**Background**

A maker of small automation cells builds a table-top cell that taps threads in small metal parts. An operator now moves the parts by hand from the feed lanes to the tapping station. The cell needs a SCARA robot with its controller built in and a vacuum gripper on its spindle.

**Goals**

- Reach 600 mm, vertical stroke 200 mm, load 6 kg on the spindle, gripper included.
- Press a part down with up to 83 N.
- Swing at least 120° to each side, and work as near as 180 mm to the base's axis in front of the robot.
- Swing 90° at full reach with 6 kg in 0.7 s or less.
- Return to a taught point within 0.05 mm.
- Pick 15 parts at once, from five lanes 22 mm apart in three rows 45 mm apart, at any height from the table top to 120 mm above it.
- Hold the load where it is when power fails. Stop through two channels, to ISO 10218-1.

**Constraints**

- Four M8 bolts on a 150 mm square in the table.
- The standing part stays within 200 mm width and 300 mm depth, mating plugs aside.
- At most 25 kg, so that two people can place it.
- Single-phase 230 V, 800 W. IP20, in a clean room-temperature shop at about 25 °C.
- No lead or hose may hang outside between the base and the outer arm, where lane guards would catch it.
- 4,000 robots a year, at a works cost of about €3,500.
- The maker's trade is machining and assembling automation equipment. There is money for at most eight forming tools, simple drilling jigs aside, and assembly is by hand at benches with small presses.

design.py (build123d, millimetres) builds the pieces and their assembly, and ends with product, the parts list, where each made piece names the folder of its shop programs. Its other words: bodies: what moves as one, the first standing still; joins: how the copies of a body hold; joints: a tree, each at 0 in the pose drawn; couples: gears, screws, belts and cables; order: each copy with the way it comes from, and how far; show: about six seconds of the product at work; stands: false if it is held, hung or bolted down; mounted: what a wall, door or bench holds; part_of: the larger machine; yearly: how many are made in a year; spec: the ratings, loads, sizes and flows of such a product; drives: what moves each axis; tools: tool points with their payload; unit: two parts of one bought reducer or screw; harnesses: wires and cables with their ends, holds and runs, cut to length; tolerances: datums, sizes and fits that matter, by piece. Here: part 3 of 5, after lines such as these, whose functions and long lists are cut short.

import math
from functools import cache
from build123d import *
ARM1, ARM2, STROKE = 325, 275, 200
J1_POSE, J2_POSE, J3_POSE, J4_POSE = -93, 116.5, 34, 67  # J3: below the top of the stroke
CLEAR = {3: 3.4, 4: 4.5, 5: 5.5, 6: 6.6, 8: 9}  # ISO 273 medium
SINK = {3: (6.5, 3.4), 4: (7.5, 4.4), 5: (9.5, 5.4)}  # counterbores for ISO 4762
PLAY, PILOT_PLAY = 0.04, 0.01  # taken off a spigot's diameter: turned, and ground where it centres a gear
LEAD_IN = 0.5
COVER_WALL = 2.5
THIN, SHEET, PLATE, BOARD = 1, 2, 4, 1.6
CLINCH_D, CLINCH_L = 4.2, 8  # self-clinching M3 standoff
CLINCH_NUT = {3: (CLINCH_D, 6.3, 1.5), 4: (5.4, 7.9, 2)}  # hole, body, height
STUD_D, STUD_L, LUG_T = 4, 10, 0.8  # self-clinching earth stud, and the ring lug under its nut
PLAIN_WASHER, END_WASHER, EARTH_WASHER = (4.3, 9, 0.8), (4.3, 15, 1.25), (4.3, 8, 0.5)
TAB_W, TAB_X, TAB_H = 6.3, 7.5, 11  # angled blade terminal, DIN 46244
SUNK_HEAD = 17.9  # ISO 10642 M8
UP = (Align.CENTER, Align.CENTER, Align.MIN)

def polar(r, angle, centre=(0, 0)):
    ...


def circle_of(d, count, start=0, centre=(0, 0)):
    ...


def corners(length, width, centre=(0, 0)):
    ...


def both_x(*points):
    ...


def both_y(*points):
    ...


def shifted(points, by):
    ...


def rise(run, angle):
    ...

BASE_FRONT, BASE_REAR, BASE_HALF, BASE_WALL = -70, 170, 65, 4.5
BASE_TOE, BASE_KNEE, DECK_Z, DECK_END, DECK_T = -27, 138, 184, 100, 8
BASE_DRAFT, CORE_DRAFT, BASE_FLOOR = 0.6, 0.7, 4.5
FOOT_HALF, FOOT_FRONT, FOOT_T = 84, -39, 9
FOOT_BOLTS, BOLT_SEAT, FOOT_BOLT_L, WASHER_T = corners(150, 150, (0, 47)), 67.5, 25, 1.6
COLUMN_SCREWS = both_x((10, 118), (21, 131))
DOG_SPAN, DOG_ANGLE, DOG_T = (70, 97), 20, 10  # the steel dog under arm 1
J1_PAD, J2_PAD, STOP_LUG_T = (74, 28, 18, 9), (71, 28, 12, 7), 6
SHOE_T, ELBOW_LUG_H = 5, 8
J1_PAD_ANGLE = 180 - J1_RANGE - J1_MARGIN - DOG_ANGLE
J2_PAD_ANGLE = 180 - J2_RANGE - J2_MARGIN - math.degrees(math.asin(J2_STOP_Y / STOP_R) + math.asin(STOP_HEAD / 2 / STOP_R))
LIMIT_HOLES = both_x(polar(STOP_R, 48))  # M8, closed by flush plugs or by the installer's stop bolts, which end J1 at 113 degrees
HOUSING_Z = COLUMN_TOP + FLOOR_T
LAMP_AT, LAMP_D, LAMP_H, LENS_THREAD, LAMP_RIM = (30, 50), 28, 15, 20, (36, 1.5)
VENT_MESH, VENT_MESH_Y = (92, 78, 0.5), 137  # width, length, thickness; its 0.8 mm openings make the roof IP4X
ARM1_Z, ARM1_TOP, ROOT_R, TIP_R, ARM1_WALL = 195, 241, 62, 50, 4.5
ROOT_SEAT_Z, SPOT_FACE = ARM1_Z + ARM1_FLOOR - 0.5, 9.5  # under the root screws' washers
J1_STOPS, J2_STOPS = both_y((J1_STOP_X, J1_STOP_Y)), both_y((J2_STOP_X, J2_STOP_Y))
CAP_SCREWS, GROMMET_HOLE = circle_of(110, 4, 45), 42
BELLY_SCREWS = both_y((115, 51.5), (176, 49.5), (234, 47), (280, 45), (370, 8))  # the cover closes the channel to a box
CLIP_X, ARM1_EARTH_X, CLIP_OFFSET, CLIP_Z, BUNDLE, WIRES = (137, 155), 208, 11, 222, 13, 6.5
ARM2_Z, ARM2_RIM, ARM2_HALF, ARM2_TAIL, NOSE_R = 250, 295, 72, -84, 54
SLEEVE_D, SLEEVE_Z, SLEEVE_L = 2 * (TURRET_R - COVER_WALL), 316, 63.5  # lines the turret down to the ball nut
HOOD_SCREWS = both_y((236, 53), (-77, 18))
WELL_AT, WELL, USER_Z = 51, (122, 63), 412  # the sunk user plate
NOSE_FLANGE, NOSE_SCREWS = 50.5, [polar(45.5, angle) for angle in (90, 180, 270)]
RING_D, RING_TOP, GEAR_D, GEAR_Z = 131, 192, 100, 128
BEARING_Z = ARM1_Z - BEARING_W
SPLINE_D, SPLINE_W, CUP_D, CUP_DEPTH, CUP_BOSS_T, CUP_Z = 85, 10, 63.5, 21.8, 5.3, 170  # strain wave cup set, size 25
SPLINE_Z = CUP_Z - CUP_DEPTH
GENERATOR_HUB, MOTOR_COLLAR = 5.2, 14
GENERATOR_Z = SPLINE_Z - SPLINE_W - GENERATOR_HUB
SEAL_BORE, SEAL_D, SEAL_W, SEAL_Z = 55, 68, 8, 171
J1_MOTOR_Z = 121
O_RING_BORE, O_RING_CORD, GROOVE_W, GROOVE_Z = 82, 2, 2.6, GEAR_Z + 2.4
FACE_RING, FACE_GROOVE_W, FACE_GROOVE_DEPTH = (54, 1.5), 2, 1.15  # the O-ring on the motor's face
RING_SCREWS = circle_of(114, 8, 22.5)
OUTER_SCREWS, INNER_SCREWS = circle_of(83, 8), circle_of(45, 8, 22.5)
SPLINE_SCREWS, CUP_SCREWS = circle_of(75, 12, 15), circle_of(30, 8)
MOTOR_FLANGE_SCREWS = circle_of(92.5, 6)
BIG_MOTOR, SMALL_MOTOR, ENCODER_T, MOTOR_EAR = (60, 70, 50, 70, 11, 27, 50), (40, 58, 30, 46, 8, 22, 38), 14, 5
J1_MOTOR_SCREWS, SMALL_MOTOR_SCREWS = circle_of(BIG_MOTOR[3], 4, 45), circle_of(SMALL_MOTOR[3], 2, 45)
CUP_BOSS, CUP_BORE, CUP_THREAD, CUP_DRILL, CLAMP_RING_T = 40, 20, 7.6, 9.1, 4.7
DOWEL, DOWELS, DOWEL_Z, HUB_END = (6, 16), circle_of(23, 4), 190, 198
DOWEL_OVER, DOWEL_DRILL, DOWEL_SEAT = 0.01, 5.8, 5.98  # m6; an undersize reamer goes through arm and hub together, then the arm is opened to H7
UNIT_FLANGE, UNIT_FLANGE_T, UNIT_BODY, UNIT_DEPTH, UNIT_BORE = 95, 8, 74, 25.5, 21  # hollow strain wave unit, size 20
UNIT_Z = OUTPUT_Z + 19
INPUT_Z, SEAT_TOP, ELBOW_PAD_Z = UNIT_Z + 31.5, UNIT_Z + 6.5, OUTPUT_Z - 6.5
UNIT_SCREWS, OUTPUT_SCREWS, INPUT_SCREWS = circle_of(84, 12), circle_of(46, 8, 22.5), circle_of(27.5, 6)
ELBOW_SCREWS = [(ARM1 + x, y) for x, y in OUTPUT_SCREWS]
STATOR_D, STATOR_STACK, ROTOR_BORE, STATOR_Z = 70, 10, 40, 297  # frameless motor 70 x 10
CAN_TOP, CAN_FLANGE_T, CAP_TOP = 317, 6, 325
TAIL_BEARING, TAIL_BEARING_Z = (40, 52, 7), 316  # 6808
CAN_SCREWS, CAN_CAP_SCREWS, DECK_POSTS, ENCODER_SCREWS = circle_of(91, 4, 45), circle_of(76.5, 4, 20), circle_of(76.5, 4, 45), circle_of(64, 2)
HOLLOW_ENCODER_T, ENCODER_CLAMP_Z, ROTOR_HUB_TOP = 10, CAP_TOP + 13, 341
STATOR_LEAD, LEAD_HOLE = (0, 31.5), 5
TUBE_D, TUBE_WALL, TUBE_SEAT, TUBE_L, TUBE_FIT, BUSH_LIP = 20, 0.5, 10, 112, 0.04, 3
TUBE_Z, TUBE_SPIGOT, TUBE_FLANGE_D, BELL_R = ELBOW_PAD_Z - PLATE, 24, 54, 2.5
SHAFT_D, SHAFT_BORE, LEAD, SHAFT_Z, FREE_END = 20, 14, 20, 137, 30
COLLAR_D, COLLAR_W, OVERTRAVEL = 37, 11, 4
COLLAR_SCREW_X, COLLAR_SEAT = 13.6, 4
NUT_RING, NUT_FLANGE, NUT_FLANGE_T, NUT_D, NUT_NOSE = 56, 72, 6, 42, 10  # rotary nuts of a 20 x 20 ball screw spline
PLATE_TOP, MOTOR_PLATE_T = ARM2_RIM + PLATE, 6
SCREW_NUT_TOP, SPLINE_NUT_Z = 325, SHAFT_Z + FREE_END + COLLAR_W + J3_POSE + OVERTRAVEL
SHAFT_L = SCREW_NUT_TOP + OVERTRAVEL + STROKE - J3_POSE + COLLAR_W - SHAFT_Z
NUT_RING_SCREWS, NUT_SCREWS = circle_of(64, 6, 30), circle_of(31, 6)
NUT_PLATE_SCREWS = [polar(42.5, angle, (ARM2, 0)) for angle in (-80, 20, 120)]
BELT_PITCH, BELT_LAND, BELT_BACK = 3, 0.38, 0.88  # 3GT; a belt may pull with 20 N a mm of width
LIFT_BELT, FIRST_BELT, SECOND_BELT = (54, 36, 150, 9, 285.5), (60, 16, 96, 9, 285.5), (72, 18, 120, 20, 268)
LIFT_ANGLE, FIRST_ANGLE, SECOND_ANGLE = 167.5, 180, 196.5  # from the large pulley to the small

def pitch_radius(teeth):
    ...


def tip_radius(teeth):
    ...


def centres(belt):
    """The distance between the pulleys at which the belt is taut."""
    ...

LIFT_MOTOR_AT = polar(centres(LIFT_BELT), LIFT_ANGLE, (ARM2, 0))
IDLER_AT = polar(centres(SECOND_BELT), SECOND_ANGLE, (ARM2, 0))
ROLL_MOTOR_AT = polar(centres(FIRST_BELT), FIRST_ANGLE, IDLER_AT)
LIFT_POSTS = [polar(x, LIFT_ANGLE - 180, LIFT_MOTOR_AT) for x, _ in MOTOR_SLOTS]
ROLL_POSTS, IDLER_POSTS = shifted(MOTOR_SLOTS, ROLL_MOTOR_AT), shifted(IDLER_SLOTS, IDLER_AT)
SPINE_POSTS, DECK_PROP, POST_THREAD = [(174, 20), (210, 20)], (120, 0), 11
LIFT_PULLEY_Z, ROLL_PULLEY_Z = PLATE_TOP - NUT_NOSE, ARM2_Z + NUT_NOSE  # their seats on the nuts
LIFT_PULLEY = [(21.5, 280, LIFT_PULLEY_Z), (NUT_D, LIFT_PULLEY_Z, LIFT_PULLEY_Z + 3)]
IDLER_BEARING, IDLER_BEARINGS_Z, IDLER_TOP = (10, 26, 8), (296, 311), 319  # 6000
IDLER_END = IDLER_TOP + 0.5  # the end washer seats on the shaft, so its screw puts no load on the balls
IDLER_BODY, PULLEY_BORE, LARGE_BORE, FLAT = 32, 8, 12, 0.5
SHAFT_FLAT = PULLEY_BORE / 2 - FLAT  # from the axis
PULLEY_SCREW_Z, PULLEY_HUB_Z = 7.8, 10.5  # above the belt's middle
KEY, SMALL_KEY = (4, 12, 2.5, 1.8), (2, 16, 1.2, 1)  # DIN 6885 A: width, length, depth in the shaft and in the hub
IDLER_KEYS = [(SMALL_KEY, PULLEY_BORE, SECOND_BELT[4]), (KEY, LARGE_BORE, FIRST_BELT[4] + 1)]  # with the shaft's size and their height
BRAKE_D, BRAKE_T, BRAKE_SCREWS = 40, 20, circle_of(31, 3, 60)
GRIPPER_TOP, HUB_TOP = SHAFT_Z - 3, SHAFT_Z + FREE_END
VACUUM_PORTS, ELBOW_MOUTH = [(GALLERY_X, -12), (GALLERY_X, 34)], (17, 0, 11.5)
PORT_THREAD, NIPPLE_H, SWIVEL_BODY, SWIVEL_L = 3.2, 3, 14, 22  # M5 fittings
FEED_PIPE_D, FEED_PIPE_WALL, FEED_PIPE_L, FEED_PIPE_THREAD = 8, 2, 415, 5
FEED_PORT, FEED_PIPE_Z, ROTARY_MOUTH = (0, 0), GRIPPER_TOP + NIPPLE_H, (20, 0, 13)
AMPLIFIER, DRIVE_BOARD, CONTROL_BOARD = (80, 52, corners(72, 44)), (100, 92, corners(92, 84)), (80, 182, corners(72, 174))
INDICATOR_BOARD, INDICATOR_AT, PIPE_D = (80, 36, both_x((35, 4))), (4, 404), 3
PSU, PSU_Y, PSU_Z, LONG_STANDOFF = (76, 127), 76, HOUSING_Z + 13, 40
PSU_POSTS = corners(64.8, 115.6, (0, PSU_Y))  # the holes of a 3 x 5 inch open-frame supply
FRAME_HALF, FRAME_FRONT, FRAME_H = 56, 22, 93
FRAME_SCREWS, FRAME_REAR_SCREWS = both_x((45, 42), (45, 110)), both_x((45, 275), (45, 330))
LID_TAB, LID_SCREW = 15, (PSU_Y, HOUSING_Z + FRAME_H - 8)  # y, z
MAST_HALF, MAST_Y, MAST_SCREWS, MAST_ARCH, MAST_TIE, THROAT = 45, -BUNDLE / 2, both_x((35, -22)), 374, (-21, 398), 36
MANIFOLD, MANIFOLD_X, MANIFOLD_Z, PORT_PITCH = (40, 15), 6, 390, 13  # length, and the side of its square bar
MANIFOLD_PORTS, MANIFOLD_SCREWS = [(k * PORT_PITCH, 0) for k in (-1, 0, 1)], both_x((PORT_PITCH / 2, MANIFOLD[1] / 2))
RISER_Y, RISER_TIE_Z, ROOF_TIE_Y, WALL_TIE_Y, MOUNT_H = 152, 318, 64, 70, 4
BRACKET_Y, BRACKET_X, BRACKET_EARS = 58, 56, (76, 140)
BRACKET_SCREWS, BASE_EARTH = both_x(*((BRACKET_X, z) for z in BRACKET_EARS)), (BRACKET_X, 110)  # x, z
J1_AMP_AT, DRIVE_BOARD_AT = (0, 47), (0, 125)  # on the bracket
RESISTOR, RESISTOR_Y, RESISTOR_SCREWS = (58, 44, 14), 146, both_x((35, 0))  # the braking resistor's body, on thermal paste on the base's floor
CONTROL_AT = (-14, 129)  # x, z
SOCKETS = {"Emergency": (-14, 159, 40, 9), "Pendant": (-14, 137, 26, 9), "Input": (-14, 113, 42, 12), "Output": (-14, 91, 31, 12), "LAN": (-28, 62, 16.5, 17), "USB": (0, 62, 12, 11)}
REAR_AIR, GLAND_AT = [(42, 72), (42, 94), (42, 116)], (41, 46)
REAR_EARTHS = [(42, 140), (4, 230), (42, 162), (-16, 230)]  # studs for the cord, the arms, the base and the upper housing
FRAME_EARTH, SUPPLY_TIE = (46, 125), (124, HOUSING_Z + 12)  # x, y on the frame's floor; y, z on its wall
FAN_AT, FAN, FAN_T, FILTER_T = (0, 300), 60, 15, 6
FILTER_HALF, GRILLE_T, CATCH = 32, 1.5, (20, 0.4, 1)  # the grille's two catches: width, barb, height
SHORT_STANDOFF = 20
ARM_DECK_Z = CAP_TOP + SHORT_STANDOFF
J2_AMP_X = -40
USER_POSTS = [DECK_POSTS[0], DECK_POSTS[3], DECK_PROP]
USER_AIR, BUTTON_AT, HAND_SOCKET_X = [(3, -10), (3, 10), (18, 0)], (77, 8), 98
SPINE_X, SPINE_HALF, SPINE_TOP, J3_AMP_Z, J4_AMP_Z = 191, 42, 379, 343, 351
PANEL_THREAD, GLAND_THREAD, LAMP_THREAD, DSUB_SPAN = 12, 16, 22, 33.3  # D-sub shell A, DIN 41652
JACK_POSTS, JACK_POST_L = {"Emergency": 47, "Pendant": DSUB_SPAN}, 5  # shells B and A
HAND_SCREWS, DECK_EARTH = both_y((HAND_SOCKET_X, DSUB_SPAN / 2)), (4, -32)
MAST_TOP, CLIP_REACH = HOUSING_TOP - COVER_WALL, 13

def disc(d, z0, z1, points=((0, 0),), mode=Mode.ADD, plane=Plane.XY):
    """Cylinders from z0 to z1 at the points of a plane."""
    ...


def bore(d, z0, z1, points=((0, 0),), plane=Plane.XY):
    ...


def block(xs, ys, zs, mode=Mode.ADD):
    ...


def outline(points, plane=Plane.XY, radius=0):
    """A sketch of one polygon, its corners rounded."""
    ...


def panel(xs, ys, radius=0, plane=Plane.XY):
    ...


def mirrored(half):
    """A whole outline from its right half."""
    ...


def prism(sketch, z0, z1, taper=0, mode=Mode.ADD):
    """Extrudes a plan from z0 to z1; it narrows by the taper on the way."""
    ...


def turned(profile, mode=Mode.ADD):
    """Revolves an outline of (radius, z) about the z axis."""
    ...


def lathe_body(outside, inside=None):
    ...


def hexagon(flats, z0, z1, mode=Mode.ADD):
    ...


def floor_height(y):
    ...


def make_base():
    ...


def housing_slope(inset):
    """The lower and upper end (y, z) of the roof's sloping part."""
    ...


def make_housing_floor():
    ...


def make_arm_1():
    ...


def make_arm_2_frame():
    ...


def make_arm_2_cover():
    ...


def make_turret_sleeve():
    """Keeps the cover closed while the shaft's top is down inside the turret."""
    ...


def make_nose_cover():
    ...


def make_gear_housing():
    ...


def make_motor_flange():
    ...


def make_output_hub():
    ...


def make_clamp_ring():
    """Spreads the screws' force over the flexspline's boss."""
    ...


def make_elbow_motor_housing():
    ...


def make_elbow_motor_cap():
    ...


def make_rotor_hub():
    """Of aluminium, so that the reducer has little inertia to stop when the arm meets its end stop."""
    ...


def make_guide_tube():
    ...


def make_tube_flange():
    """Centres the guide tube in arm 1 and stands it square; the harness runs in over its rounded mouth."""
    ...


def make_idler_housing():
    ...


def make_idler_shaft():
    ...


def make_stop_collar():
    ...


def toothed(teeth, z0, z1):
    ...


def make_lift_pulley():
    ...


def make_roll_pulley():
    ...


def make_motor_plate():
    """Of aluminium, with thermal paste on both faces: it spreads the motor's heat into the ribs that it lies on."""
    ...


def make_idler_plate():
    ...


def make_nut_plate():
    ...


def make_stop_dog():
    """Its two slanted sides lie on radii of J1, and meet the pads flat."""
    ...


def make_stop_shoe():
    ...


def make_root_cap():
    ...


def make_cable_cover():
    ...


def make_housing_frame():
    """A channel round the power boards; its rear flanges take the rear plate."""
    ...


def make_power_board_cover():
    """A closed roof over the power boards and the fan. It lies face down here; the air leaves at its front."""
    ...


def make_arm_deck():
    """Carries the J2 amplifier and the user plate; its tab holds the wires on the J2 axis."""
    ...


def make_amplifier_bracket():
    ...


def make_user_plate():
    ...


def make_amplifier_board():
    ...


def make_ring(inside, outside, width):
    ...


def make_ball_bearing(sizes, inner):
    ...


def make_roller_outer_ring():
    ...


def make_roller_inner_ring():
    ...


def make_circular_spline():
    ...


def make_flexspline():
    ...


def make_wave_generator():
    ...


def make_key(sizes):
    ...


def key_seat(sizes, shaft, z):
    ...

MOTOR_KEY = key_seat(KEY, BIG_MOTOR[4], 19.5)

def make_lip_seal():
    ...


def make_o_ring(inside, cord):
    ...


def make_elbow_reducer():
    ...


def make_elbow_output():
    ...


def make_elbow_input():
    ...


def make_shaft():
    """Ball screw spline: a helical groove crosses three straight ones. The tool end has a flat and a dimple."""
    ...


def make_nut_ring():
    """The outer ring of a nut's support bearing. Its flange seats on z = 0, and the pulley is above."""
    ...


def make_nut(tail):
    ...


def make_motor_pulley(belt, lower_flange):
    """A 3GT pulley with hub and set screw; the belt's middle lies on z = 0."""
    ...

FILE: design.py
def make_idler_pulley(teeth, width, top, key, hole, key_angle=0):
    """A keyed 3GT pulley whose one flange carries the belt; the belt's middle lies on z = 0."""
    side = width / 2 + 0.5
    with BuildPart() as pulley:
        toothed(teeth, -side, side + 0.5)
        disc(2 * tip_radius(teeth) + 3, -side - 1, -side)
        disc(hole + 6, side, top)
        bore(hole, -side - 1, top)
        with Locations(Rot(0, 0, key_angle)):
            block((-key[0] / 2, key[0] / 2), (0, hole / 2 + key[3]), (-side - 1, top), Mode.SUBTRACT)
    return pulley.part


def make_belt(belt):
    """A toothed belt round its large pulley at the origin and its small one on the x axis."""
    large, small, span = pitch_radius(belt[0]), pitch_radius(belt[1]), centres(belt)
    leave = math.acos((large - small) / span)
    wrap, run = large * (math.pi - leave), span * math.sin(leave)

    def along(s, out):
        if s < wrap:
            return polar(large + out, 180 - math.degrees(s / large))
        if s < wrap + run:
            return polar(s - wrap, math.degrees(leave) - 90, polar(large + out, math.degrees(leave)))
        return polar(small + out, math.degrees(leave - (s - wrap - run) / small), (span, 0))

    tooth = mirrored([(-0.9, -BELT_LAND), (-0.77, -BELT_LAND - 0.62), (-0.3, -BELT_LAND - 1.07)])
    half = [along(k * BELT_PITCH + s, out) for k in range(belt[2] // 2 + 1) for s, out in tooth][3:-3]
    a, b = along(wrap, BELT_BACK), along(wrap + run, BELT_BACK)
    with BuildPart() as loop:
        with BuildSketch():
            with BuildLine():
                Line(b, a)
                ThreePointArc(a, (-large - BELT_BACK, 0), (a[0], -a[1]))
                Line((a[0], -a[1]), (b[0], -b[1]))
                ThreePointArc((b[0], -b[1]), (span + small + BELT_BACK, 0), b)
            make_face()
            Polygon(*half[::-1], *[(x, -y) for x, y in half], align=None, mode=Mode.SUBTRACT)
        extrude(amount=belt[3] / 2, both=True)
    return loop.part


# ================================================================ Bought: motors
def make_servo(sizes, screws, tail=False):
    """Case and encoder of a servo motor. Its flange seats on z = 0; the leads leave on +x."""
    frame, length, pilot, circle, shaft, _, encoder = sizes
    half, end = frame / 2, -length - ENCODER_T
    with BuildPart() as case:
        block((-half, half), (-half, half), (-length, -MOTOR_EAR))
        chamfer(case.edges().filter_by(Axis.Z), frame - (circle / 2 - 4) * math.sqrt(2))
        prism(panel((-half, half), (-half, half), 3), -MOTOR_EAR, 0)
        disc(pilot, 0, 2.5)
        disc(encoder, end, -length)
        disc(8, 0, half + 2, [(0, -length + 8), (0, end + ENCODER_T / 2)], plane=Plane.YZ)
        bore(CLEAR[4], -MOTOR_EAR, 0, screws)
        bore(shaft + 0.1, end if tail else -length - 8, 2.5)
        bore(half + 1, -length + 10, -10)
        if sizes == BIG_MOTOR:
            bore(MOTOR_COLLAR + 0.1, -10, 2.5)
        if tail:
            bore(3, end, end + 7, BRAKE_SCREWS)
    return case.part


def make_servo_rotor(sizes, tail=False):
    frame, length, _, _, shaft, reach, _ = sizes
    end = -length - ENCODER_T
    with BuildPart() as rotor:
        lathe_body([(shaft, end - 9 if tail else -length - 7, -length + 10.1), (frame / 2, -length + 10.1, -10.1), (shaft, -10.1, reach)])
        if sizes == BIG_MOTOR:
            disc(MOTOR_COLLAR, -10.1, GENERATOR_Z - J1_MOTOR_Z)
            bore(4, reach - 8, reach)
            add(make_key(KEY).moved(MOTOR_KEY), mode=Mode.SUBTRACT)
        else:
            block((SHAFT_FLAT, shaft), (-shaft, shaft), (4, reach), Mode.SUBTRACT)
        if tail:
            block((SHAFT_FLAT - 0.5, shaft), (-shaft, shaft), (end - 9, end - 1), Mode.SUBTRACT)
    return rotor.part


def make_brake():
    with BuildPart() as brake:
        lathe_body([(BRAKE_D, -BRAKE_T, 0)], [(18, -BRAKE_T, -6.1), (26.2, -6.1, -2.9), (18, -2.9, 0)])
        bore(CLEAR[3], -BRAKE_T, 0, BRAKE_SCREWS)
    return brake.part


def make_brake_hub():
    """The square hub with its friction disc."""
    with BuildPart() as hub:
        block((-6, 6), (-6, 6), (-9, -1))
        disc(26, -6, -3)
        bore(SMALL_MOTOR[4], -9, -1)
        block((SHAFT_FLAT - 0.5, 5), (-4, 4), (-9, -1))
    return hub.part


def make_stator():
    with BuildPart() as stator:
        lathe_body([(65, -5, 0), (STATOR_D - PLAY, 0, STATOR_STACK), (67, STATOR_STACK, STATOR_STACK + 5)], [(50, -5, 0), (47, 0, STATOR_STACK), (50, STATOR_STACK, STATOR_STACK + 5)])
    return stator.part


def make_encoder():
    with BuildPart() as case:
        disc(56, 0, HOLLOW_ENCODER_T)
        prism(panel((-36, 36), (-5, 5), 4), 0, 3)
        bore(ROTOR_BORE + 4, 0, HOLLOW_ENCODER_T)
        bore(50.2, 2.9, 8.1)
        bore(CLEAR[3], 0, 3, ENCODER_SCREWS)
    return case.part


def make_encoder_ring():
    clamp = ENCODER_CLAMP_Z - CAP_TOP
    with BuildPart() as ring:
        lathe_body([(50, 3, 8), (ROTOR_BORE + 3, 8, clamp - 2.6), (ROTOR_BORE + 8, clamp - 2.6, clamp + 2.6)], [(ROTOR_BORE, 3, clamp + 2.6)])
        bore(3, 0, ROTOR_BORE, [(0, clamp)], Plane.YZ)
    return ring.part


# ================================================================ Bought: electrics and air
PSU_PLUG_X, PSU_MAINS_Y, PSU_OUTPUT_Y, PSU_PLUG_Z = -24, 26, -2, 7


def make_power_board():
    with BuildPart() as unit:
        Box(*PSU, BOARD, align=UP)
        bore(CLEAR[3], 0, BOARD, shifted(PSU_POSTS, (0, -PSU_Y)))
        block((-8, 22), (-18, 16), (BOARD, 30))  # transformer
        for y in (-24, 22):  # heat sinks
            block((-10, 27), (y - 2, y + 2), (BOARD, 32))
        disc(25, BOARD, 31, [(10, 42)])  # bulk capacitor
        disc(18, BOARD, 22, [(-14, 50)])  # choke
        disc(10, BOARD, 22, corners(24, 14, (0, -44)))
        for y, width in ((PSU_MAINS_Y, 12), (PSU_OUTPUT_Y, 14)):  # JST VH and Mega-Fit sockets
            block((PSU_PLUG_X, PSU_PLUG_X + 11), (y - width / 2, y + width / 2), (BOARD, PSU_PLUG_Z + 4.5))
    return unit.part


def make_fan():
    with BuildPart() as fan:
        prism(panel((-FAN / 2, FAN / 2), (-FAN / 2, FAN / 2), 4), 0, FAN_T)
        bore(FAN - 3, 0, FAN_T)
        disc(26, 1, FAN_T)
        with Locations((0, 0, FAN_T - 1)):
            with PolarLocations(20, 4, 45):
                Box(20, 3, 2)
        with Locations((0, 0, 7)):
            with PolarLocations(19, 7):
                Box(16, 12, 1, rotation=(40, 0, 0))
        bore(4.3, 0, FAN_T, corners(FAN - 10, FAN - 10))
    return fan.part


def make_braking_resistor():
    length, width, _ = RESISTOR
    with BuildPart() as resistor:
        Box(*RESISTOR, align=UP)
        chamfer(resistor.edges().filter_by(Axis.X).group_by(Axis.Z)[-1], 1.5)
        Box(length + 22, width, SHEET, align=UP)
        bore(CLEAR[4], 0, SHEET, RESISTOR_SCREWS)
    return resistor.part


def make_filter_frame():
    """Stays screwed on with the fan."""
    width, _, high = CATCH
    with BuildPart() as frame:
        prism(panel((-FILTER_HALF, FILTER_HALF), (-FILTER_HALF, FILTER_HALF), 5), -FILTER_T, 0)
        bore(FAN - 4, -FILTER_T, 0)
        bore(CLEAR[4], -FILTER_T, 0, corners(FAN - 10, FAN - 10))
        for s in (-1, 1):
            block((s * (FILTER_HALF - 1), s * FILTER_HALF), (-width / 2 - 0.2, width / 2 + 0.2), (-high - 0.2, 0), Mode.SUBTRACT)
    return frame.part


def make_filter_grille():
    """Snaps over the frame, and comes off by hand to change the pad."""
    (width, barb, high), edge = CATCH, FILTER_HALF + 0.1
    hook = [(edge, -FILTER_T), (edge + 1, -FILTER_T), (edge + 1, -0.1), (edge, -0.1), (FILTER_HALF - barb, -high - 0.1), (edge, -high - 0.2)]
    with BuildPart() as grille:
        extrude(outline(hook, Plane.XZ), amount=width / 2, both=True)
        mirror(about=Plane.YZ)
        prism(panel((-edge - 1, edge + 1), (-FILTER_HALF, FILTER_HALF), 5), -FILTER_T - GRILLE_T, -FILTER_T)
        bore(9, -FILTER_T - GRILLE_T, 0, [(0, 0), *circle_of(23, 6), *circle_of(45, 12), *corners(FAN - 10, FAN - 10)])
    return grille.part


def make_air_filter():
    with BuildPart() as pad:
        disc(FAN - 4, -FILTER_T, 0)
    return pad.part


def make_vent_mesh():
    with BuildPart() as mesh:
        Box(*VENT_MESH, align=UP)
    return mesh.part


def make_light_pipe():
    with BuildPart() as pipe:
        disc(PIPE_D + 0.14, -10, 0.1)
        disc(PIPE_D + 0.7, 0.1, 0.6)
    return pipe.part

def make_socket(name):
    """A socket that stands on the control board's back and looks through the rear plate."""
    length, height = SOCKETS[name][2:]
    taper, mouth = (1.5, -12) if name in JACK_POSTS else (0, -14)  # D-sub, or a plain shroud
    with BuildPart() as socket:
        for inset, z, mode in ((0, 0, Mode.ADD), (1, -6, Mode.SUBTRACT)):
            half = [(length / 2 - inset - taper, inset - height / 2), (length / 2 - inset, height / 2 - inset)]
            prism(outline(mirrored(half), radius=0.5 + taper), z, mouth, mode=mode)
        block((-length / 2 + 4, length / 2 - 4), (-1.5, 1.5), (-6, -8 if name == "LAN" else mouth + 1))
        if name in JACK_POSTS:
            half = JACK_POSTS[name] / 2
            prism(panel((-half - 3, half + 3), (-6.2, 6.2), 1), SHEET - CLINCH_L, SHEET - CLINCH_L + 1)
            disc(5.5, SHEET - CLINCH_L, 0, both_x((half, 0)))  # threaded board locks
            bore(3, SHEET - CLINCH_L, -0.5, both_x((half, 0)))
    return socket.part


def make_hand_socket():
    with BuildPart() as socket:
        prism(panel((-6.2, 6.2), (-19.6, 19.6), 1), 0, 1)
        prism(outline([(-4, -12.5), (4, -11), (4, 11), (-4, 12.5)], radius=2), 1, 7)
        prism(panel((-5, 5), (-12.7, 12.7), 2), -6, 0)
        bore(1, 2, 7, [(-1.4, 2.77 * (k - 3.5)) for k in range(8)] + [(1.4, 2.77 * (k - 3)) for k in range(7)])
        bore(3.1, 0, 1, both_y((0, DSUB_SPAN / 2)))
    return socket.part


def make_panel_nut(thread, flats):
    with BuildPart() as nut:
        hexagon(flats, 0, 3)
        bore(thread, 0, 3)
    return nut.part


def make_bulkhead(tube, union):
    """A push-in bulkhead fitting; its shoulder seats on z = 0 from inside, where it takes a second tube or an M5 fitting."""
    with BuildPart() as fitting:
        hexagon(14, -PLATE, 0)
        disc(PANEL_THREAD, 0, 11)
        disc(tube + 4, 11, 14)
        if union:
            disc(tube + 5, -20, -PLATE)
        else:
            bore(5, -PLATE, 1)
        bore(tube + 0.1, -20 if union else 1, 14)
    return fitting.part


def make_swivel(tube):
    """A straight push-in fitting whose collet turns in a ball bearing"""
    with BuildPart() as fitting:
        disc(5, -PORT_THREAD, 0)
        hexagon(10, 0, SWIVEL_BODY)
        disc(tube + 3.5, SWIVEL_BODY, SWIVEL_L)
        bore(2.5, -PORT_THREAD, SWIVEL_L)
        bore(tube + 0.1, SWIVEL_L - 13, SWIVEL_L)
    return fitting.part


def make_rotary_stem():
    with BuildPart() as stem:
        disc(5, -PORT_THREAD, 0)
        hexagon(8, 0, 3.5)
        disc(5, 3.5, 9.5)
        disc(8, 5.5, 8)  # its ball bearing
        bore(2.5, -PORT_THREAD, 9.5)
    return stem.part


def make_rotary_elbow():
    reach, _, z = ROTARY_MOUTH
    with BuildPart() as body:
        disc(12, 4, z + 6)
        disc(10, 0, reach, [(0, z)], plane=Plane.YZ)
        bore(5.06, 4, z)
        bore(8.06, 5.45, 8.05)
        bore(6.1, 0, reach, [(0, z)], Plane.YZ)
    return body.part


def make_button():
    with BuildPart() as button:
        lathe_body([(PANEL_THREAD, -14, 0), (15, 0, 3), (9, 3, 6)])
    return button.part


def make_lamp():
    with BuildPart() as lamp:
        lathe_body([(LAMP_THREAD, -20, 0), (LAMP_D, 0, LAMP_H), (LENS_THREAD, LAMP_H, LAMP_H + 4)])
    return lamp.part


def make_lamp_dome():
    with BuildPart() as dome:
        disc(LAMP_D - 3, 0, 13)
        fillet(dome.edges().group_by(Axis.Z)[-1], 9)
        bore(LENS_THREAD, 0, 5)
    return dome.part


def make_gland():
    with BuildPart() as gland:
        disc(GLAND_THREAD, 0, 8)
        hexagon(20, -4, 0)
        disc(18, -22, -4)
        fillet(gland.edges().group_by(Axis.Z)[0], 3)
        hexagon(20, -17, -7)
        bore(9, -22, 8)
    return gland.part


def make_buffer(sizes):
    with BuildPart() as pad:
        Box(*sizes[1:], align=UP)
    return pad.part


def make_grommet():
    r = GROMMET_HOLE / 2
    with BuildPart() as grommet:
        turned([(r - 3, -2), (r + 3, -2), (r + 3, 0), (r, 0), (r, THIN), (r + 3, THIN), (r + 3, THIN + 2), (r - 3, THIN + 2)])
        fillet(grommet.edges().filter_by(GeomType.CIRCLE).group_by(SortBy.RADIUS)[0], 2)
    return grommet.part


def make_lead_bush():
    with BuildPart() as bush:
        disc(LEAD_HOLE + 0.1, -10, 0)
        disc(LEAD_HOLE + 1.6, 0, 1)
        bore(LEAD_HOLE - 1, -10, 1)
    return bush.part


def make_tube_bush():
    """A bell mouth that is pushed over the tube's end, which lies on z = 0, and pulls off by hand."""
    with BuildPart() as bush:
        disc(TUBE_D + 2 * BUSH_LIP, -BUSH_LIP, BUSH_LIP)
        bore(TUBE_D - 2 * TUBE_WALL, 0, BUSH_LIP)
        fillet(bush.edges().group_by(Axis.Z)[-1].sort_by(SortBy.RADIUS)[0], BUSH_LIP - 0.2)
        bore(TUBE_D - 0.12, -BUSH_LIP, 0)
    return bush.part


def make_earth_tab():
    with BuildPart() as tab:
        disc(8, 0, LUG_T)
        block((0, TAB_X), (-TAB_W / 2, TAB_W / 2), (0, LUG_T))
        block((TAB_X - LUG_T / 2, TAB_X + LUG_T / 2), (-TAB_W / 2, TAB_W / 2), (0, TAB_H))
        bore(4.3, 0, LUG_T)
    return tab.part


def make_cable_clip():
    centre = [(-CLIP_REACH, -BUNDLE / 2 - 1.2)]
    with BuildPart() as clip:
        disc(BUNDLE + 2.4, -5, 5, centre, plane=Plane.YZ)
        block((-5, 5), (-CLIP_REACH, 4.5), (-2.4, 0))
        bore(BUNDLE, -5, 5, centre, Plane.YZ)
        bore(CLEAR[4], -3, 0)
    return clip.part


def make_tie_mount():
    """The wires run along x."""
    with BuildPart() as mount:
        prism(panel((-6.5, 6.5), (-6.5, 6.5), 1), 0, 1)
        block((-4.5, 4.5), (-2, 2), (1, MOUNT_H))
        block((-3, 3), (-2, 2), (1, MOUNT_H - 1), Mode.SUBTRACT)
    return mount.part


def make_suction_cup():
    with BuildPart() as cup:
        turned([(1, 3.2), (2.5, 3.2), (2.5, 0), (4, 0), (4, -4), (7.5, -6.5), (4.5, -9), (7, -14), (6, -14), (3.2, -9), (5.5, -6.5), (1, -4.5)])
        hexagon(10, -3, 0)
        bore(2, -5, 4)
    return cup.part


@cache
def make_air_elbow(tube):
    reach, _, z = ELBOW_MOUTH
    with BuildPart() as fitting:
        disc(5, -PORT_THREAD, 0)
        hexagon(10, 0, 4)
        disc(9, 4, 17)
        disc(tube + 4, 0, reach, [(0, z)], plane=Plane.YZ)
        bore(2.5, -PORT_THREAD, 12)
        bore(tube, 0, reach, [(0, z)], Plane.YZ)
    return fitting.part


def make_port_plug():
    with BuildPart() as plug:
        disc(6.04, -14, 0)
        disc(7, 0, 2)
    return plug.part


def make_feed_fitting():
    with BuildPart() as nipple:
        disc(5, -PORT_THREAD, NIPPLE_H + PORT_THREAD)
        hexagon(7, 0, NIPPLE_H)
        disc(FEED_PIPE_D - 0.2, -PORT_THREAD, NIPPLE_H + PORT_THREAD, mode=Mode.INTERSECT)
        bore(2.5, -PORT_THREAD, NIPPLE_H + PORT_THREAD)
    return nipple.part


def make_pipe_bush():
    """Steadies the feed pipe in a mouth of the shaft, which lies on z = 0."""
    with BuildPart() as bush:
        lathe_body([(SHAFT_BORE + 0.08, -10, 0), (SHAFT_BORE + 4, 0, 1.5)], [(FEED_PIPE_D + 0.2, -10, 1.5)])
    return bush.part


# ================================================================ Bought: fasteners
CAP_HEAD = {3: (5.5, 2.5), 4: (7, 3), 5: (8.5, 4), 6: (10, 5), 8: (13, 6)}  # ISO 4762: head, key
BUTTON_HEAD = {3: (5.7, 2), 4: (7.6, 2.5)}  # ISO 7380
HEXAGON_NUT = {3: (5.5, 2.4), 4: (7, 3.2)}  # ISO 4032: flats, height


@cache
def make_cap_screw(m, length):
    head, key = CAP_HEAD[m]
    with BuildPart() as screw:
        disc(head, 0, m)
        chamfer(screw.edges().group_by(Axis.Z)[-1], m / 10)
        disc(m, -length, 0)
        hexagon(key, 0.45 * m, m, Mode.SUBTRACT)
    return screw.part


@cache
def make_button_screw(m, length):
    head, key = BUTTON_HEAD[m]
    with BuildPart() as screw:
        turned([(0, -length), (m / 2, -length), (m / 2, 0), (head / 2, 0), (head / 2, 0.1 * m), (0.4 * head, 0.35 * m), (0.24 * head, 0.55 * m), (0, 0.55 * m)])
        hexagon(key, 0.2 * m, m, Mode.SUBTRACT)
    return screw.part


def make_sunk_screw(m, length):
    with BuildPart() as screw:
        turned([(0, -length), (m / 2, -length), (m / 2, (m - SUNK_HEAD) / 2), (SUNK_HEAD / 2, 0), (0, 0)])
        hexagon(5, -3.8, 0, Mode.SUBTRACT)
    return screw.part


@cache
def make_set_screw(m, length):
    with BuildPart() as screw:
        disc(m, -length, 0)
        hexagon(m / 2, -length / 2, 0, Mode.SUBTRACT)
    return screw.part


@cache
def make_standoff(length, m=3):
    """Male below and female above."""
    with BuildPart() as standoff:
        hexagon(HEXAGON_NUT[m][0], 0, length)
        disc(m, -6, 0)
        bore(m, max(1.5, length - 10), length)
    return standoff.part


def make_dowel():
    with BuildPart() as pin:
        lathe_body([(DOWEL[0] + DOWEL_OVER, 0, DOWEL[1])])
    return pin.part


@cache
def make_hexagon_nut(m, insert=0):
    flats, height = HEXAGON_NUT[m]
    with BuildPart() as nut:
        hexagon(flats, 0, height)
        disc(flats - 0.6, 0, height + insert)
        bore(m, 0, height + insert)
    return nut.part


@cache
def make_clinch_nut(m):
    hole, body, height = CLINCH_NUT[m]
    with BuildPart() as nut:
        disc(hole, -0.9, 0)
        disc(body, 0, height)
        bore(m, -0.9, height)
    return nut.part


def make_stud():
    with BuildPart() as stud:
        disc(STUD_D, 0, STUD_L)
        chamfer(stud.edges().group_by(Axis.Z)[-1], LEAD_IN)
    return stud.part


# ================================================================ Places
FLIP = Rot(180, 0, 0)
GROUND = Pos(0, 0, FOOT_BOLT_L - FOOT_T - WASHER_T)  # the top of the cell's table, which the foot bolts enter
LINK1 = GROUND * Rot(0, 0, J1_POSE - 90)
LINK2 = LINK1 * Pos(ARM1, 0, 0) * Rot(0, 0, J2_POSE)
NOSE = LINK2 * Pos(ARM2, 0, 0)
TOOL = NOSE * Rot(0, 0, J4_POSE)
LIFT_NUT, ROLL_NUT = NOSE * Rot(0, 0, LIFT_ANGLE), NOSE * Rot(0, 0, SECOND_ANGLE)
LIFT_AXIS = LINK2 * Pos(*LIFT_MOTOR_AT) * Rot(0, 0, LIFT_ANGLE - 180)
ROLL_AXIS = LINK2 * Pos(*ROLL_MOTOR_AT)
IDLER = LINK2 * Pos(*IDLER_AT)
IDLER_PIN = IDLER * Rot(0, 0, SECOND_ANGLE)
J1_MOTOR = GROUND * Pos(0, 0, J1_MOTOR_Z) * Rot(0, 0, 180)
LIFT_MOTOR, ROLL_MOTOR = (axis * Pos(0, 0, ARM2_RIM + MOTOR_PLATE_T) * FLIP for axis in (LIFT_AXIS, ROLL_AXIS))
BRAKES = [motor * Pos(0, 0, -SMALL_MOTOR[1] - ENCODER_T) for motor in (LIFT_MOTOR, ROLL_MOTOR)]
TENSION_SEATS = [LINK2 * Pos(*at, ARM2_RIM + t) for posts, t in ((LIFT_POSTS + ROLL_POSTS, MOTOR_PLATE_T), (IDLER_POSTS, PLATE)) for at in posts]
COLLARS = [TOOL * Pos(0, 0, z) * Rot(0, 0, 135) for z in (HUB_TOP, SHAFT_Z + SHAFT_L - COLLAR_W)]
FACING_BACK = Rot(0, 0, 180) * Rot(90, 0, 0)
REAR = GROUND * Pos(0, BASE_REAR + SHEET, 0) * Rot(90, 0, 0)
MAST = GROUND * Pos(0, MAST_Y, HOUSING_Z) * Rot(90, 0, 0)
BRACKET = GROUND * Pos(0, BRACKET_Y, 0) * FACING_BACK
RESISTOR_SEAT = GROUND * Pos(0, RESISTOR_Y, floor_height(RESISTOR_Y))
SHIELD_FOOT = RESISTOR_SEAT * Pos(0, 0, SHEET + 0.04)
SPINE = LINK2 * Pos(SPINE_X, 0, ARM2_RIM) * FACING_BACK
AMPLIFIERS = [
    BRACKET * Pos(*J1_AMP_AT, CLINCH_L),
    LINK2 * Pos(J2_AMP_X, 0, ARM_DECK_Z + CLINCH_L) * Rot(0, 0, 90),
    SPINE * Pos(0, J3_AMP_Z - ARM2_RIM, CLINCH_L) * Rot(0, 0, 180),
    SPINE * Pos(0, J4_AMP_Z - ARM2_RIM, SHEET - CLINCH_L) * FLIP,
]
DRIVE = BRACKET * Pos(*DRIVE_BOARD_AT, CLINCH_L)
CONTROL = REAR * Pos(*CONTROL_AT, CLINCH_L)
INDICATOR = MAST * Pos(INDICATOR_AT[0], INDICATOR_AT[1] - HOUSING_Z, SHEET + LONG_STANDOFF)
BOARD_HOLES = [place * Pos(*hole) for place, board in [*[(a, AMPLIFIER) for a in AMPLIFIERS], (DRIVE, DRIVE_BOARD), (CONTROL, CONTROL_BOARD)] for hole in board[2]]
PSU_LEVELS = (PSU_Z, PSU_Z + BOARD + LONG_STANDOFF)
REAR_FITTINGS = [REAR * Pos(*at, SHEET) * FLIP for at in REAR_AIR]
USER_FITTINGS = [LINK2 * Pos(*at, USER_Z) for at in USER_AIR]
MANIFOLD_SEAT = GROUND * Pos(MANIFOLD_X, MAST_Y + MANIFOLD[1] / 2, MANIFOLD_Z)
MANIFOLD_ELBOWS = [MANIFOLD_SEAT * Pos(*at, MANIFOLD[1]) * Rot(0, 0, 90) for at in MANIFOLD_PORTS]
SHOULDER_SWIVELS, ELBOW_SWIVELS = [MANIFOLD_SEAT * Pos(*at) * FLIP for at in MANIFOLD_PORTS], [port * Pos(0, 0, -PLATE) * FLIP for port in USER_FITTINGS]
ROTARY = NOSE * Pos(0, 0, FEED_PIPE_Z + FEED_PIPE_L) * Rot(0, 0, 180)
RADIAL = Rot(0, 90, 0)
BASE_SIDE = GROUND * Pos(BASE_WALL - BASE_HALF, BASE_FRONT) * Rot(0, 0, 90 + CORE_DRAFT) * Rot(90, 0, 0)
TIE_MOUNTS = [
    *(BASE_SIDE * Pos(WALL_TIE_Y - BASE_FRONT, z) for z in (60, 44)),
    LINK2 * Pos(-42, 32, ARM_DECK_Z) * Rot(0, 180, 0),
    LINK2 * Pos(49, 0, ARM_DECK_Z + SHEET),
    GROUND * Pos(MANIFOLD_X, ROOF_TIE_Y, MAST_TOP - SHEET) * Rot(0, 0, -90) * FLIP,
    GROUND * Pos(SHEET - FRAME_HALF, *SUPPLY_TIE) * Rot(0, 0, 90) * Rot(90, 0, 0),
    GROUND * Pos(-42, 40, HOUSING_Z + FRAME_H + THIN) * Rot(0, 0, -90),
    LINK2 * Pos(86, 0, ARM_DECK_Z + SHEET),
]
EARTH_STUDS = [*(REAR * Pos(*at) for at in REAR_EARTHS), GROUND * Pos(*FRAME_EARTH, HOUSING_Z), LINK2 * Pos(*DECK_EARTH, ARM_DECK_Z)]
EARTH_SEATS = [GROUND * Pos(BASE_EARTH[0], BRACKET_Y, BASE_EARTH[1]) * FACING_BACK, LINK1 * Pos(ARM1_EARTH_X, CLIP_OFFSET, CLIP_Z) * FLIP]
EARTH_LUGS = [place * Pos(0, 0, SHEET + EARTH_WASHER[2]) for place in EARTH_STUDS]
VACUUM_ELBOWS = [TOOL * Pos(*at, GRIPPER_TOP) * Rot(0, 0, -45) for at in VACUUM_PORTS]
LID_SIDES = [GROUND * Pos(s * FRAME_HALF, *LID_SCREW) * Rot(0, s * 90, 0) for s in (-1, 1)]


def each(frame, points, z, piece, turn=Location()):
    """Copies of a piece at the points of a frame."""
    return [frame * Pos(x, y, z) * turn * piece for x, y in points]


def pads(frame, sizes, angle, shoe=0):
    """The two pads of a stop, on either side of a frame's x axis."""
    inner, length, thick, _ = sizes
    pad = make_buffer(sizes)
    return [frame * Rot(0, 0, s * angle) * Pos(inner + length / 2, -s * (shoe + thick / 2)) * pad for s in (-1, 1)]


def shoes(frame):
    inner, length, *_ = J2_PAD
    shoe = make_stop_shoe()
    return [frame * Rot(0, 0, s * J2_PAD_ANGLE) * Pos(inner + length / 2, (1 - s) * SHOE_T / 2) * Rot(90, 0, 0) * shoe for s in (-1, 1)]


def under_slope(y):
    """A place on the inside of the housing's sloping roof."""
    (y0, z0), (y1, z1) = housing_slope(COVER_WALL)
    angle = math.degrees(math.atan((z1 - z0) / (y0 - y1)))
    return GROUND * Pos(0, y, z0 + rise(y0 - y, angle)) * Rot(-angle, 0, 0) * FLIP


if __name__ == "__main__":
    cap, button, grub = make_cap_screw, make_button_screw, make_set_screw
    amplifier, power_board, nut_ring, motor_plate, collar = make_amplifier_board(), make_power_board(), make_nut_ring(), make_motor_plate(), make_stop_collar()
    clinch, panel_nut, key, tie_mount = make_ring(3, CLINCH_D, CLINCH_L), make_panel_nut(PANEL_THREAD, 14), make_key(KEY), make_tie_mount()
    washer, earth_washer, earth_tab, port_plug = make_ring(*PLAIN_WASHER), make_ring(*EARTH_WASHER), make_earth_tab(), make_port_plug()
    large_swivel, small_swivel, pipe_bush = make_swivel(6), make_swivel(4), make_pipe_bush()
    light_pipe, stud, end_washer, brake, brake_hub = make_light_pipe(), make_stud(), make_ring(*END_WASHER), make_brake(), make_brake_hub()
    assembly = Compound(children=[
        GROUND * make_base(),  # Base-1
        *each(GROUND, FOOT_BOLTS, FOOT_T, make_ring(8.4, 15, WASHER_T)),  # Foot washer
        *each(GROUND, FOOT_BOLTS, FOOT_T + WASHER_T, cap(8, FOOT_BOLT_L)),  # Foot bolt
        *pads(GROUND * Pos(0, 0, DECK_Z) * Rot(0, 0, 90), J1_PAD, J1_PAD_ANGLE),  # Buffer
        *each(GROUND, LIMIT_HOLES, DECK_Z, grub(8, 6)),  # Stop hole plug

        GROUND * make_gear_housing(),  # Gear housing-1
        *each(GROUND, RING_SCREWS, RING_TOP - SINK[5][1], cap(5, 10)),  # Gear housing screw
        GROUND * Pos(0, 0, SEAL_Z) * make_lip_seal(),  # Lip seal-1
        GROUND * Pos(0, 0, BEARING_Z) * make_roller_outer_ring(),  # Shoulder bearing outer ring-1
        LINK1 * Pos(0, 0, BEARING_Z) * make_roller_inner_ring(),  # Shoulder bearing inner ring-1
        *each(GROUND, OUTER_SCREWS, ARM1_Z - SINK[4][1], cap(4, 20)),  # Bearing screw
        LINK1 * make_output_hub(),  # Output hub-1
        *each(LINK1, INNER_SCREWS, SEAL_Z + SINK[4][1], cap(4, 10), FLIP),  # Output hub screw
        *each(LINK1, DOWELS, DOWEL_Z, make_dowel()),  # Drive dowel
        LINK1 * Pos(0, 0, SPLINE_Z) * make_flexspline(),  # Flexspline-1
        LINK1 * Pos(0, 0, CUP_Z - CUP_BOSS_T - CLAMP_RING_T) * make_clamp_ring(),  # Clamp ring-1
        *each(LINK1, CUP_SCREWS, CUP_Z - CUP_BOSS_T - CLAMP_RING_T, cap(6, 16), FLIP),  # Flexspline screw
        GROUND * Pos(0, 0, SPLINE_Z) * make_circular_spline(),  # Circular spline-1
        *each(GROUND, SPLINE_SCREWS, SPLINE_Z - SPLINE_W, cap(4, 20), FLIP),  # Circular spline screw
        GROUND * Pos(0, 0, SPLINE_Z) * make_wave_generator(),  # Wave generator-1
        *[GROUND * Rot(0, 0, angle) * Pos(BIG_MOTOR[4] / 2 + 6, 0, GENERATOR_Z + GENERATOR_HUB / 2) * RADIAL * grub(4, 6) for angle in (0, -90)],  # Generator set screw
        GROUND * Pos(0, 0, SPLINE_Z) * end_washer,  # End washer-1
        GROUND * Pos(0, 0, SPLINE_Z + END_WASHER[2]) * button(4, 8),  # End screw-1
        GROUND * Pos(0, 0, J1_MOTOR_Z) * MOTOR_KEY * key,  # Key-1
        GROUND * make_motor_flange(),  # Motor flange-1
        GROUND * Pos(0, 0, GROOVE_Z) * make_o_ring(O_RING_BORE, O_RING_CORD),  # O-ring-1
        GROUND * Pos(0, 0, J1_MOTOR_Z + FACE_GROOVE_DEPTH / 2) * make_o_ring(*FACE_RING),  # Motor O-ring-1
        *each(GROUND, MOTOR_FLANGE_SCREWS, J1_MOTOR_Z, cap(3, 12), FLIP),  # Motor flange screw
        J1_MOTOR * make_servo(BIG_MOTOR, J1_MOTOR_SCREWS),  # Shoulder motor-1
        GROUND * Pos(0, 0, J1_MOTOR_Z) * make_servo_rotor(BIG_MOTOR),  # Shoulder rotor-1
        *each(J1_MOTOR, J1_MOTOR_SCREWS, -MOTOR_EAR, cap(4, 12), FLIP),  # Shoulder motor screw

        LINK1 * make_arm_1(),  # Arm 1-1
        *each(LINK1, INNER_SCREWS, ROOT_SEAT_Z, washer),  # Arm root washer
        *each(LINK1, INNER_SCREWS, ROOT_SEAT_Z + PLAIN_WASHER[2], cap(4, 16)),  # Arm root screw
        *each(LINK1, ELBOW_SCREWS, TUBE_Z, cap(4, 16), FLIP),  # Arm tip screw
        LINK1 * Pos(ARM1, 0, 0) * make_tube_flange(),  # Tube flange-1
        LINK1 * Pos(ARM1, 0, TUBE_Z) * make_guide_tube(),  # Guide tube-1
        LINK1 * Pos(ARM1, 0, TUBE_Z + TUBE_L) * make_tube_bush(),  # Tube bush-1
        LINK1 * Pos(0, 0, ARM1_TOP) * make_root_cap(),  # Root cap-1
        LINK1 * Pos(0, 0, ARM1_TOP) * make_grommet(),  # Grommet-1
        *each(LINK1, CAP_SCREWS, ARM1_TOP + THIN, button(3, 6)),  # Root cap screw
        LINK1 * Pos(0, 0, ARM1_Z - THIN) * make_cable_cover(),  # Cable cover-1
        *each(LINK1, BELLY_SCREWS, ARM1_Z - THIN, button(3, 6), FLIP),  # Cable cover screw
        LINK1 * Pos(0, 0, ARM1_Z - DOG_T) * make_stop_dog(),  # Stop dog-1
        *each(LINK1, J1_STOPS, ARM1_Z - DOG_T, make_sunk_screw(8, 25), FLIP),  # Shoulder stop screw
        *each(LINK1, J2_STOPS, ARM1_TOP, cap(8, 16)),  # Elbow stop screw
        *each(LINK1, [(x, CLIP_OFFSET) for x in CLIP_X], CLIP_Z, make_cable_clip()),  # Cable clip
        *each(LINK1, [(x, CLIP_OFFSET) for x in CLIP_X], CLIP_Z - 2.4, cap(4, 10), FLIP),  # Cable clip screw

        LINK2 * make_arm_2_frame(),  # Arm 2 frame-1
        *pads(LINK2 * Pos(0, 0, ARM2_Z - ELBOW_LUG_H), J2_PAD, J2_PAD_ANGLE, SHOE_T),  # Elbow buffer
        *shoes(LINK2 * Pos(0, 0, ARM2_Z - ELBOW_LUG_H)),  # Stop shoe
        LINK2 * make_elbow_reducer(),  # Elbow reducer-1
        LINK1 * Pos(ARM1, 0, 0) * make_elbow_output(),  # Elbow reducer output-1
        LINK2 * make_elbow_input(),  # Elbow reducer input-1
        *each(LINK2, UNIT_SCREWS, UNIT_Z - UNIT_FLANGE_T, cap(3, 14), FLIP),  # Elbow reducer screw
        LINK2 * make_rotor_hub(),  # Rotor hub-1
        *each(LINK2, INPUT_SCREWS, INPUT_Z + 4, cap(3, 8)),  # Rotor hub screw
        LINK2 * Pos(0, 0, STATOR_Z - 1) * make_ring(ROTOR_BORE + PLAY, 46, STATOR_STACK + 2),  # Elbow rotor-1
        LINK2 * make_elbow_motor_housing(),  # Elbow motor housing-1
        LINK2 * Pos(0, 0, STATOR_Z) * make_stator(),  # Elbow stator-1
        *each(LINK2, CAN_SCREWS, SEAT_TOP + CAN_FLANGE_T, cap(4, 12)),  # Elbow motor screw
        LINK2 * make_elbow_motor_cap(),  # Elbow motor cap-1
        LINK2 * Pos(*STATOR_LEAD, CAP_TOP) * make_lead_bush(),  # Lead bush-1
        LINK2 * Pos(0, 0, TAIL_BEARING_Z) * make_ball_bearing(TAIL_BEARING, False),  # Tail bearing outer ring-1
        LINK2 * Pos(0, 0, TAIL_BEARING_Z) * make_ball_bearing(TAIL_BEARING, True),  # Tail bearing inner ring-1
        LINK2 * Pos(0, 0, CAP_TOP) * make_encoder(),  # Elbow encoder-1
        LINK2 * Pos(0, 0, CAP_TOP) * make_encoder_ring(),  # Elbow encoder ring-1
        LINK2 * Pos(ROTOR_BORE / 2 + 4, 0, ENCODER_CLAMP_Z) * RADIAL * grub(3, 4),  # Encoder set screw-1
        *each(LINK2, CAN_CAP_SCREWS, CAP_TOP, cap(3, 14)),  # Motor cap screw
        *each(LINK2, ENCODER_SCREWS, CAP_TOP + 3, cap(3, 8)),  # Encoder screw
        *each(LINK2, DECK_POSTS, CAP_TOP, make_standoff(SHORT_STANDOFF)),  # Deck standoff
        LINK2 * Pos(*DECK_PROP, ARM2_RIM) * make_standoff(ARM_DECK_Z - ARM2_RIM),  # Front standoff-1

        TOOL * Pos(0, 0, SHAFT_Z) * make_shaft(),  # Shaft-1
        NOSE * Pos(0, 0, ARM2_Z) * nut_ring,  # Nut bearing ring-1
        NOSE * Pos(0, 0, PLATE_TOP) * FLIP * nut_ring,  # Nut bearing ring-2
        ROLL_NUT * Pos(0, 0, ARM2_Z) * make_nut(ARM2_Z - SPLINE_NUT_Z),  # Spline nut-1
        LIFT_NUT * Pos(0, 0, PLATE_TOP) * FLIP * make_nut(SCREW_NUT_TOP - PLATE_TOP),  # Ball nut-1
        *each(NOSE, NUT_RING_SCREWS, ARM2_Z - NUT_FLANGE_T, cap(4, 12), FLIP),  # Spline nut screw
        *each(NOSE, NUT_RING_SCREWS, PLATE_TOP + NUT_FLANGE_T, cap(4, 10)),  # Ball nut screw
        NOSE * Pos(0, 0, ARM2_RIM) * make_nut_plate(),  # Nut plate-1
        *each(LINK2, NUT_PLATE_SCREWS, PLATE_TOP, cap(4, 12)),  # Nut plate screw
        *[place * collar for place in COLLARS],  # Stop collar
        *[place * Pos(COLLAR_SCREW_X, COLLAR_SEAT, COLLAR_W / 2) * Rot(-90, 0, 0) * cap(4, 12) for place in COLLARS],  # Collar screw
        LIFT_NUT * make_lift_pulley(),  # Lift pulley-1
        *each(LIFT_NUT, NUT_SCREWS, LIFT_PULLEY[0][1] + SINK[4][1], cap(4, 12), FLIP),  # Lift pulley screw
        ROLL_NUT * make_roll_pulley(),  # Roll pulley-1
        *each(ROLL_NUT, NUT_SCREWS, ROLL_PULLEY_Z + 6, cap(4, 12)),  # Roll pulley screw
        LIFT_NUT * Pos(0, 0, LIFT_BELT[4]) * make_belt(LIFT_BELT),  # Lift belt-1
        ROLL_NUT * Pos(0, 0, SECOND_BELT[4]) * make_belt(SECOND_BELT),  # Second roll belt-1
        IDLER * Pos(0, 0, FIRST_BELT[4]) * Rot(0, 0, FIRST_ANGLE) * make_belt(FIRST_BELT),  # First roll belt-1

        *[axis * Pos(0, 0, ARM2_RIM) * motor_plate for axis in (LIFT_AXIS, ROLL_AXIS)],  # Motor plate
        *[place * washer for place in TENSION_SEATS],  # Tension washer
        *[place * Pos(0, 0, PLAIN_WASHER[2]) * cap(4, 14) for place in TENSION_SEATS],  # Tension screw
        LIFT_MOTOR * make_servo(SMALL_MOTOR, SMALL_MOTOR_SCREWS, True),  # Lift motor-1
        LIFT_MOTOR * make_servo_rotor(SMALL_MOTOR, True),  # Lift rotor-1

        LIFT_AXIS * Pos(0, 0, LIFT_BELT[4]) * make_motor_pulley(LIFT_BELT, True),  # Lift motor pulley-1
        *[place * brake for place in BRAKES],  # Brake
        *[place * brake_hub for place in BRAKES],  # Brake hub
        *[screw for place in BRAKES for screw in each(place, BRAKE_SCREWS, -BRAKE_T, cap(3, 25), FLIP)],  # Brake screw
        ROLL_MOTOR * make_servo(SMALL_MOTOR, SMALL_MOTOR_SCREWS, True),  # Roll motor-1
        ROLL_MOTOR * make_servo_rotor(SMALL_MOTOR, True),  # Roll rotor-1
        ROLL_AXIS * Pos(0, 0, FIRST_BELT[4]) * make_motor_pulley(FIRST_BELT, False),  # Roll motor pulley-1
        *each(LIFT_MOTOR, SMALL_MOTOR_SCREWS, -MOTOR_EAR, cap(4, 10), FLIP),  # Flange screw
        *each(ROLL_MOTOR, SMALL_MOTOR_SCREWS, -MOTOR_EAR, cap(4, 10), FLIP),  # Flange screw
        *each(IDLER, SMALL_MOTOR_SCREWS, PLATE_TOP + MOTOR_EAR, cap(4, 10)),  # Flange screw
        IDLER * Pos(0, 0, ARM2_RIM) * make_idler_plate(),  # Idler plate-1
        IDLER * make_idler_housing(),  # Idler housing-1
        IDLER_PIN * make_idler_shaft(),  # Idler shaft-1
        *[IDLER * Pos(0, 0, z) * make_ball_bearing(IDLER_BEARING, False) for z in IDLER_BEARINGS_Z],  # Idler bearing outer ring
        *[IDLER * Pos(0, 0, z) * make_ball_bearing(IDLER_BEARING, True) for z in IDLER_BEARINGS_Z],  # Idler bearing inner ring
        IDLER * Pos(0, 0, IDLER_END) * end_washer,  # End washer-2
        IDLER * Pos(0, 0, IDLER_END + END_WASHER[2]) * button(4, 8),  # End screw-2
        IDLER * Pos(0, 0, FIRST_BELT[4]) * make_idler_pulley(FIRST_BELT[0], FIRST_BELT[3], 8.5, KEY, LARGE_BORE, SECOND_ANGLE),  # Large idler pulley-1
        IDLER_PIN * Pos(0, 0, SECOND_BELT[4]) * make_idler_pulley(SECOND_BELT[1], SECOND_BELT[3], 11, SMALL_KEY, PULLEY_BORE),  # Small idler pulley-1
        *[axis * Pos(SHAFT_FLAT + 4, 0, FIRST_BELT[4] + PULLEY_SCREW_Z) * RADIAL * grub(3, 4) for axis in (LIFT_AXIS, ROLL_AXIS)],  # Pulley set screw
        IDLER_PIN * key_seat(*IDLER_KEYS[0]) * make_key(SMALL_KEY),  # Small key-1
        IDLER_PIN * key_seat(*IDLER_KEYS[1]) * key,  # Key-2

        LINK2 * Pos(0, 0, ARM_DECK_Z) * make_arm_deck(),  # Arm deck-1
        *each(LINK2, DECK_POSTS[1:3], ARM_DECK_Z + SHEET, button(3, 8)),  # Deck screw
        SPINE * make_amplifier_bracket(),  # Amplifier bracket-1
        *each(LINK2, SPINE_POSTS, ARM2_RIM + SHEET, cap(4, 10)),  # Amplifier bracket screw
        *each(LINK2, USER_POSTS, ARM_DECK_Z + SHEET, make_standoff(USER_Z - ARM_DECK_Z - SHEET)),  # User standoff
        LINK2 * Pos(0, 0, USER_Z) * make_user_plate(),  # User plate-1
        *each(LINK2, USER_POSTS, USER_Z + SHEET, button(3, 8)),  # User plate screw
        *[place * make_bulkhead(6, False) for place in USER_FITTINGS[:2]],  # Large air port
        USER_FITTINGS[2] * make_bulkhead(4, False),  # Small air port-1
        *[place * large_swivel for place in SHOULDER_SWIVELS[:2] + ELBOW_SWIVELS[:2]],  # Large swivel
        *[place * small_swivel for place in (SHOULDER_SWIVELS[2], ELBOW_SWIVELS[2])],  # Small swivel
        *each(LINK2, USER_AIR, USER_Z + SHEET, panel_nut),  # Panel nut
        LINK2 * Pos(*BUTTON_AT, USER_Z + SHEET) * make_button(),  # Brake release button-1
        LINK2 * Pos(*BUTTON_AT, USER_Z) * FLIP * panel_nut,  # Panel nut-4
        LINK2 * Pos(HAND_SOCKET_X, 0, USER_Z + SHEET) * make_hand_socket(),  # Hand socket-1
        *each(LINK2, HAND_SCREWS, USER_Z + SHEET + 1, make_standoff(JACK_POST_L)),  # Jack post
        *each(LINK2, HAND_SCREWS, USER_Z, make_hexagon_nut(3), FLIP),  # Jack post nut
        LINK2 * make_arm_2_cover(),  # Arm 2 cover-1
        NOSE * Pos(0, 0, SLEEVE_Z) * make_turret_sleeve(),  # Turret sleeve-1
        *each(LINK2, HOOD_SCREWS, ARM2_RIM + 3, cap(4, 10)),  # Arm 2 cover screw
        NOSE * make_nose_cover(),  # Nose cover-1
        *each(NOSE, NOSE_SCREWS, ARM2_Z - COVER_WALL, button(3, 8), FLIP),  # Nose cover screw

        GROUND * make_housing_floor(),  # Housing floor-1
        *each(GROUND, COLUMN_SCREWS, HOUSING_Z, cap(5, 12)),  # Column screw
        GROUND * Pos(0, 0, HOUSING_Z) * make_housing_frame(),  # Housing frame-1
        *each(GROUND, FRAME_SCREWS, HOUSING_Z + SHEET, button(4, 6)),  # Housing frame screw
        *[GROUND * Pos(0, PSU_Y, z) * power_board for z in PSU_LEVELS],  # Power board
        *each(GROUND, PSU_POSTS, PSU_LEVELS[0] + BOARD, make_standoff(LONG_STANDOFF)),  # Standoff
        *each(GROUND, PSU_POSTS, PSU_LEVELS[1] + BOARD, cap(3, 10)),  # Power board screw
        GROUND * Pos(0, PSU_Y, HOUSING_Z + FRAME_H + THIN) * FLIP * make_power_board_cover(),  # Power board cover-1
        *[side * Pos(0, 0, THIN) * button(3, 6) for side in LID_SIDES],  # Power cover screw
        *[side * Pos(0, 0, -SHEET) * FLIP * make_clinch_nut(3) for side in LID_SIDES],  # Small clinch nut
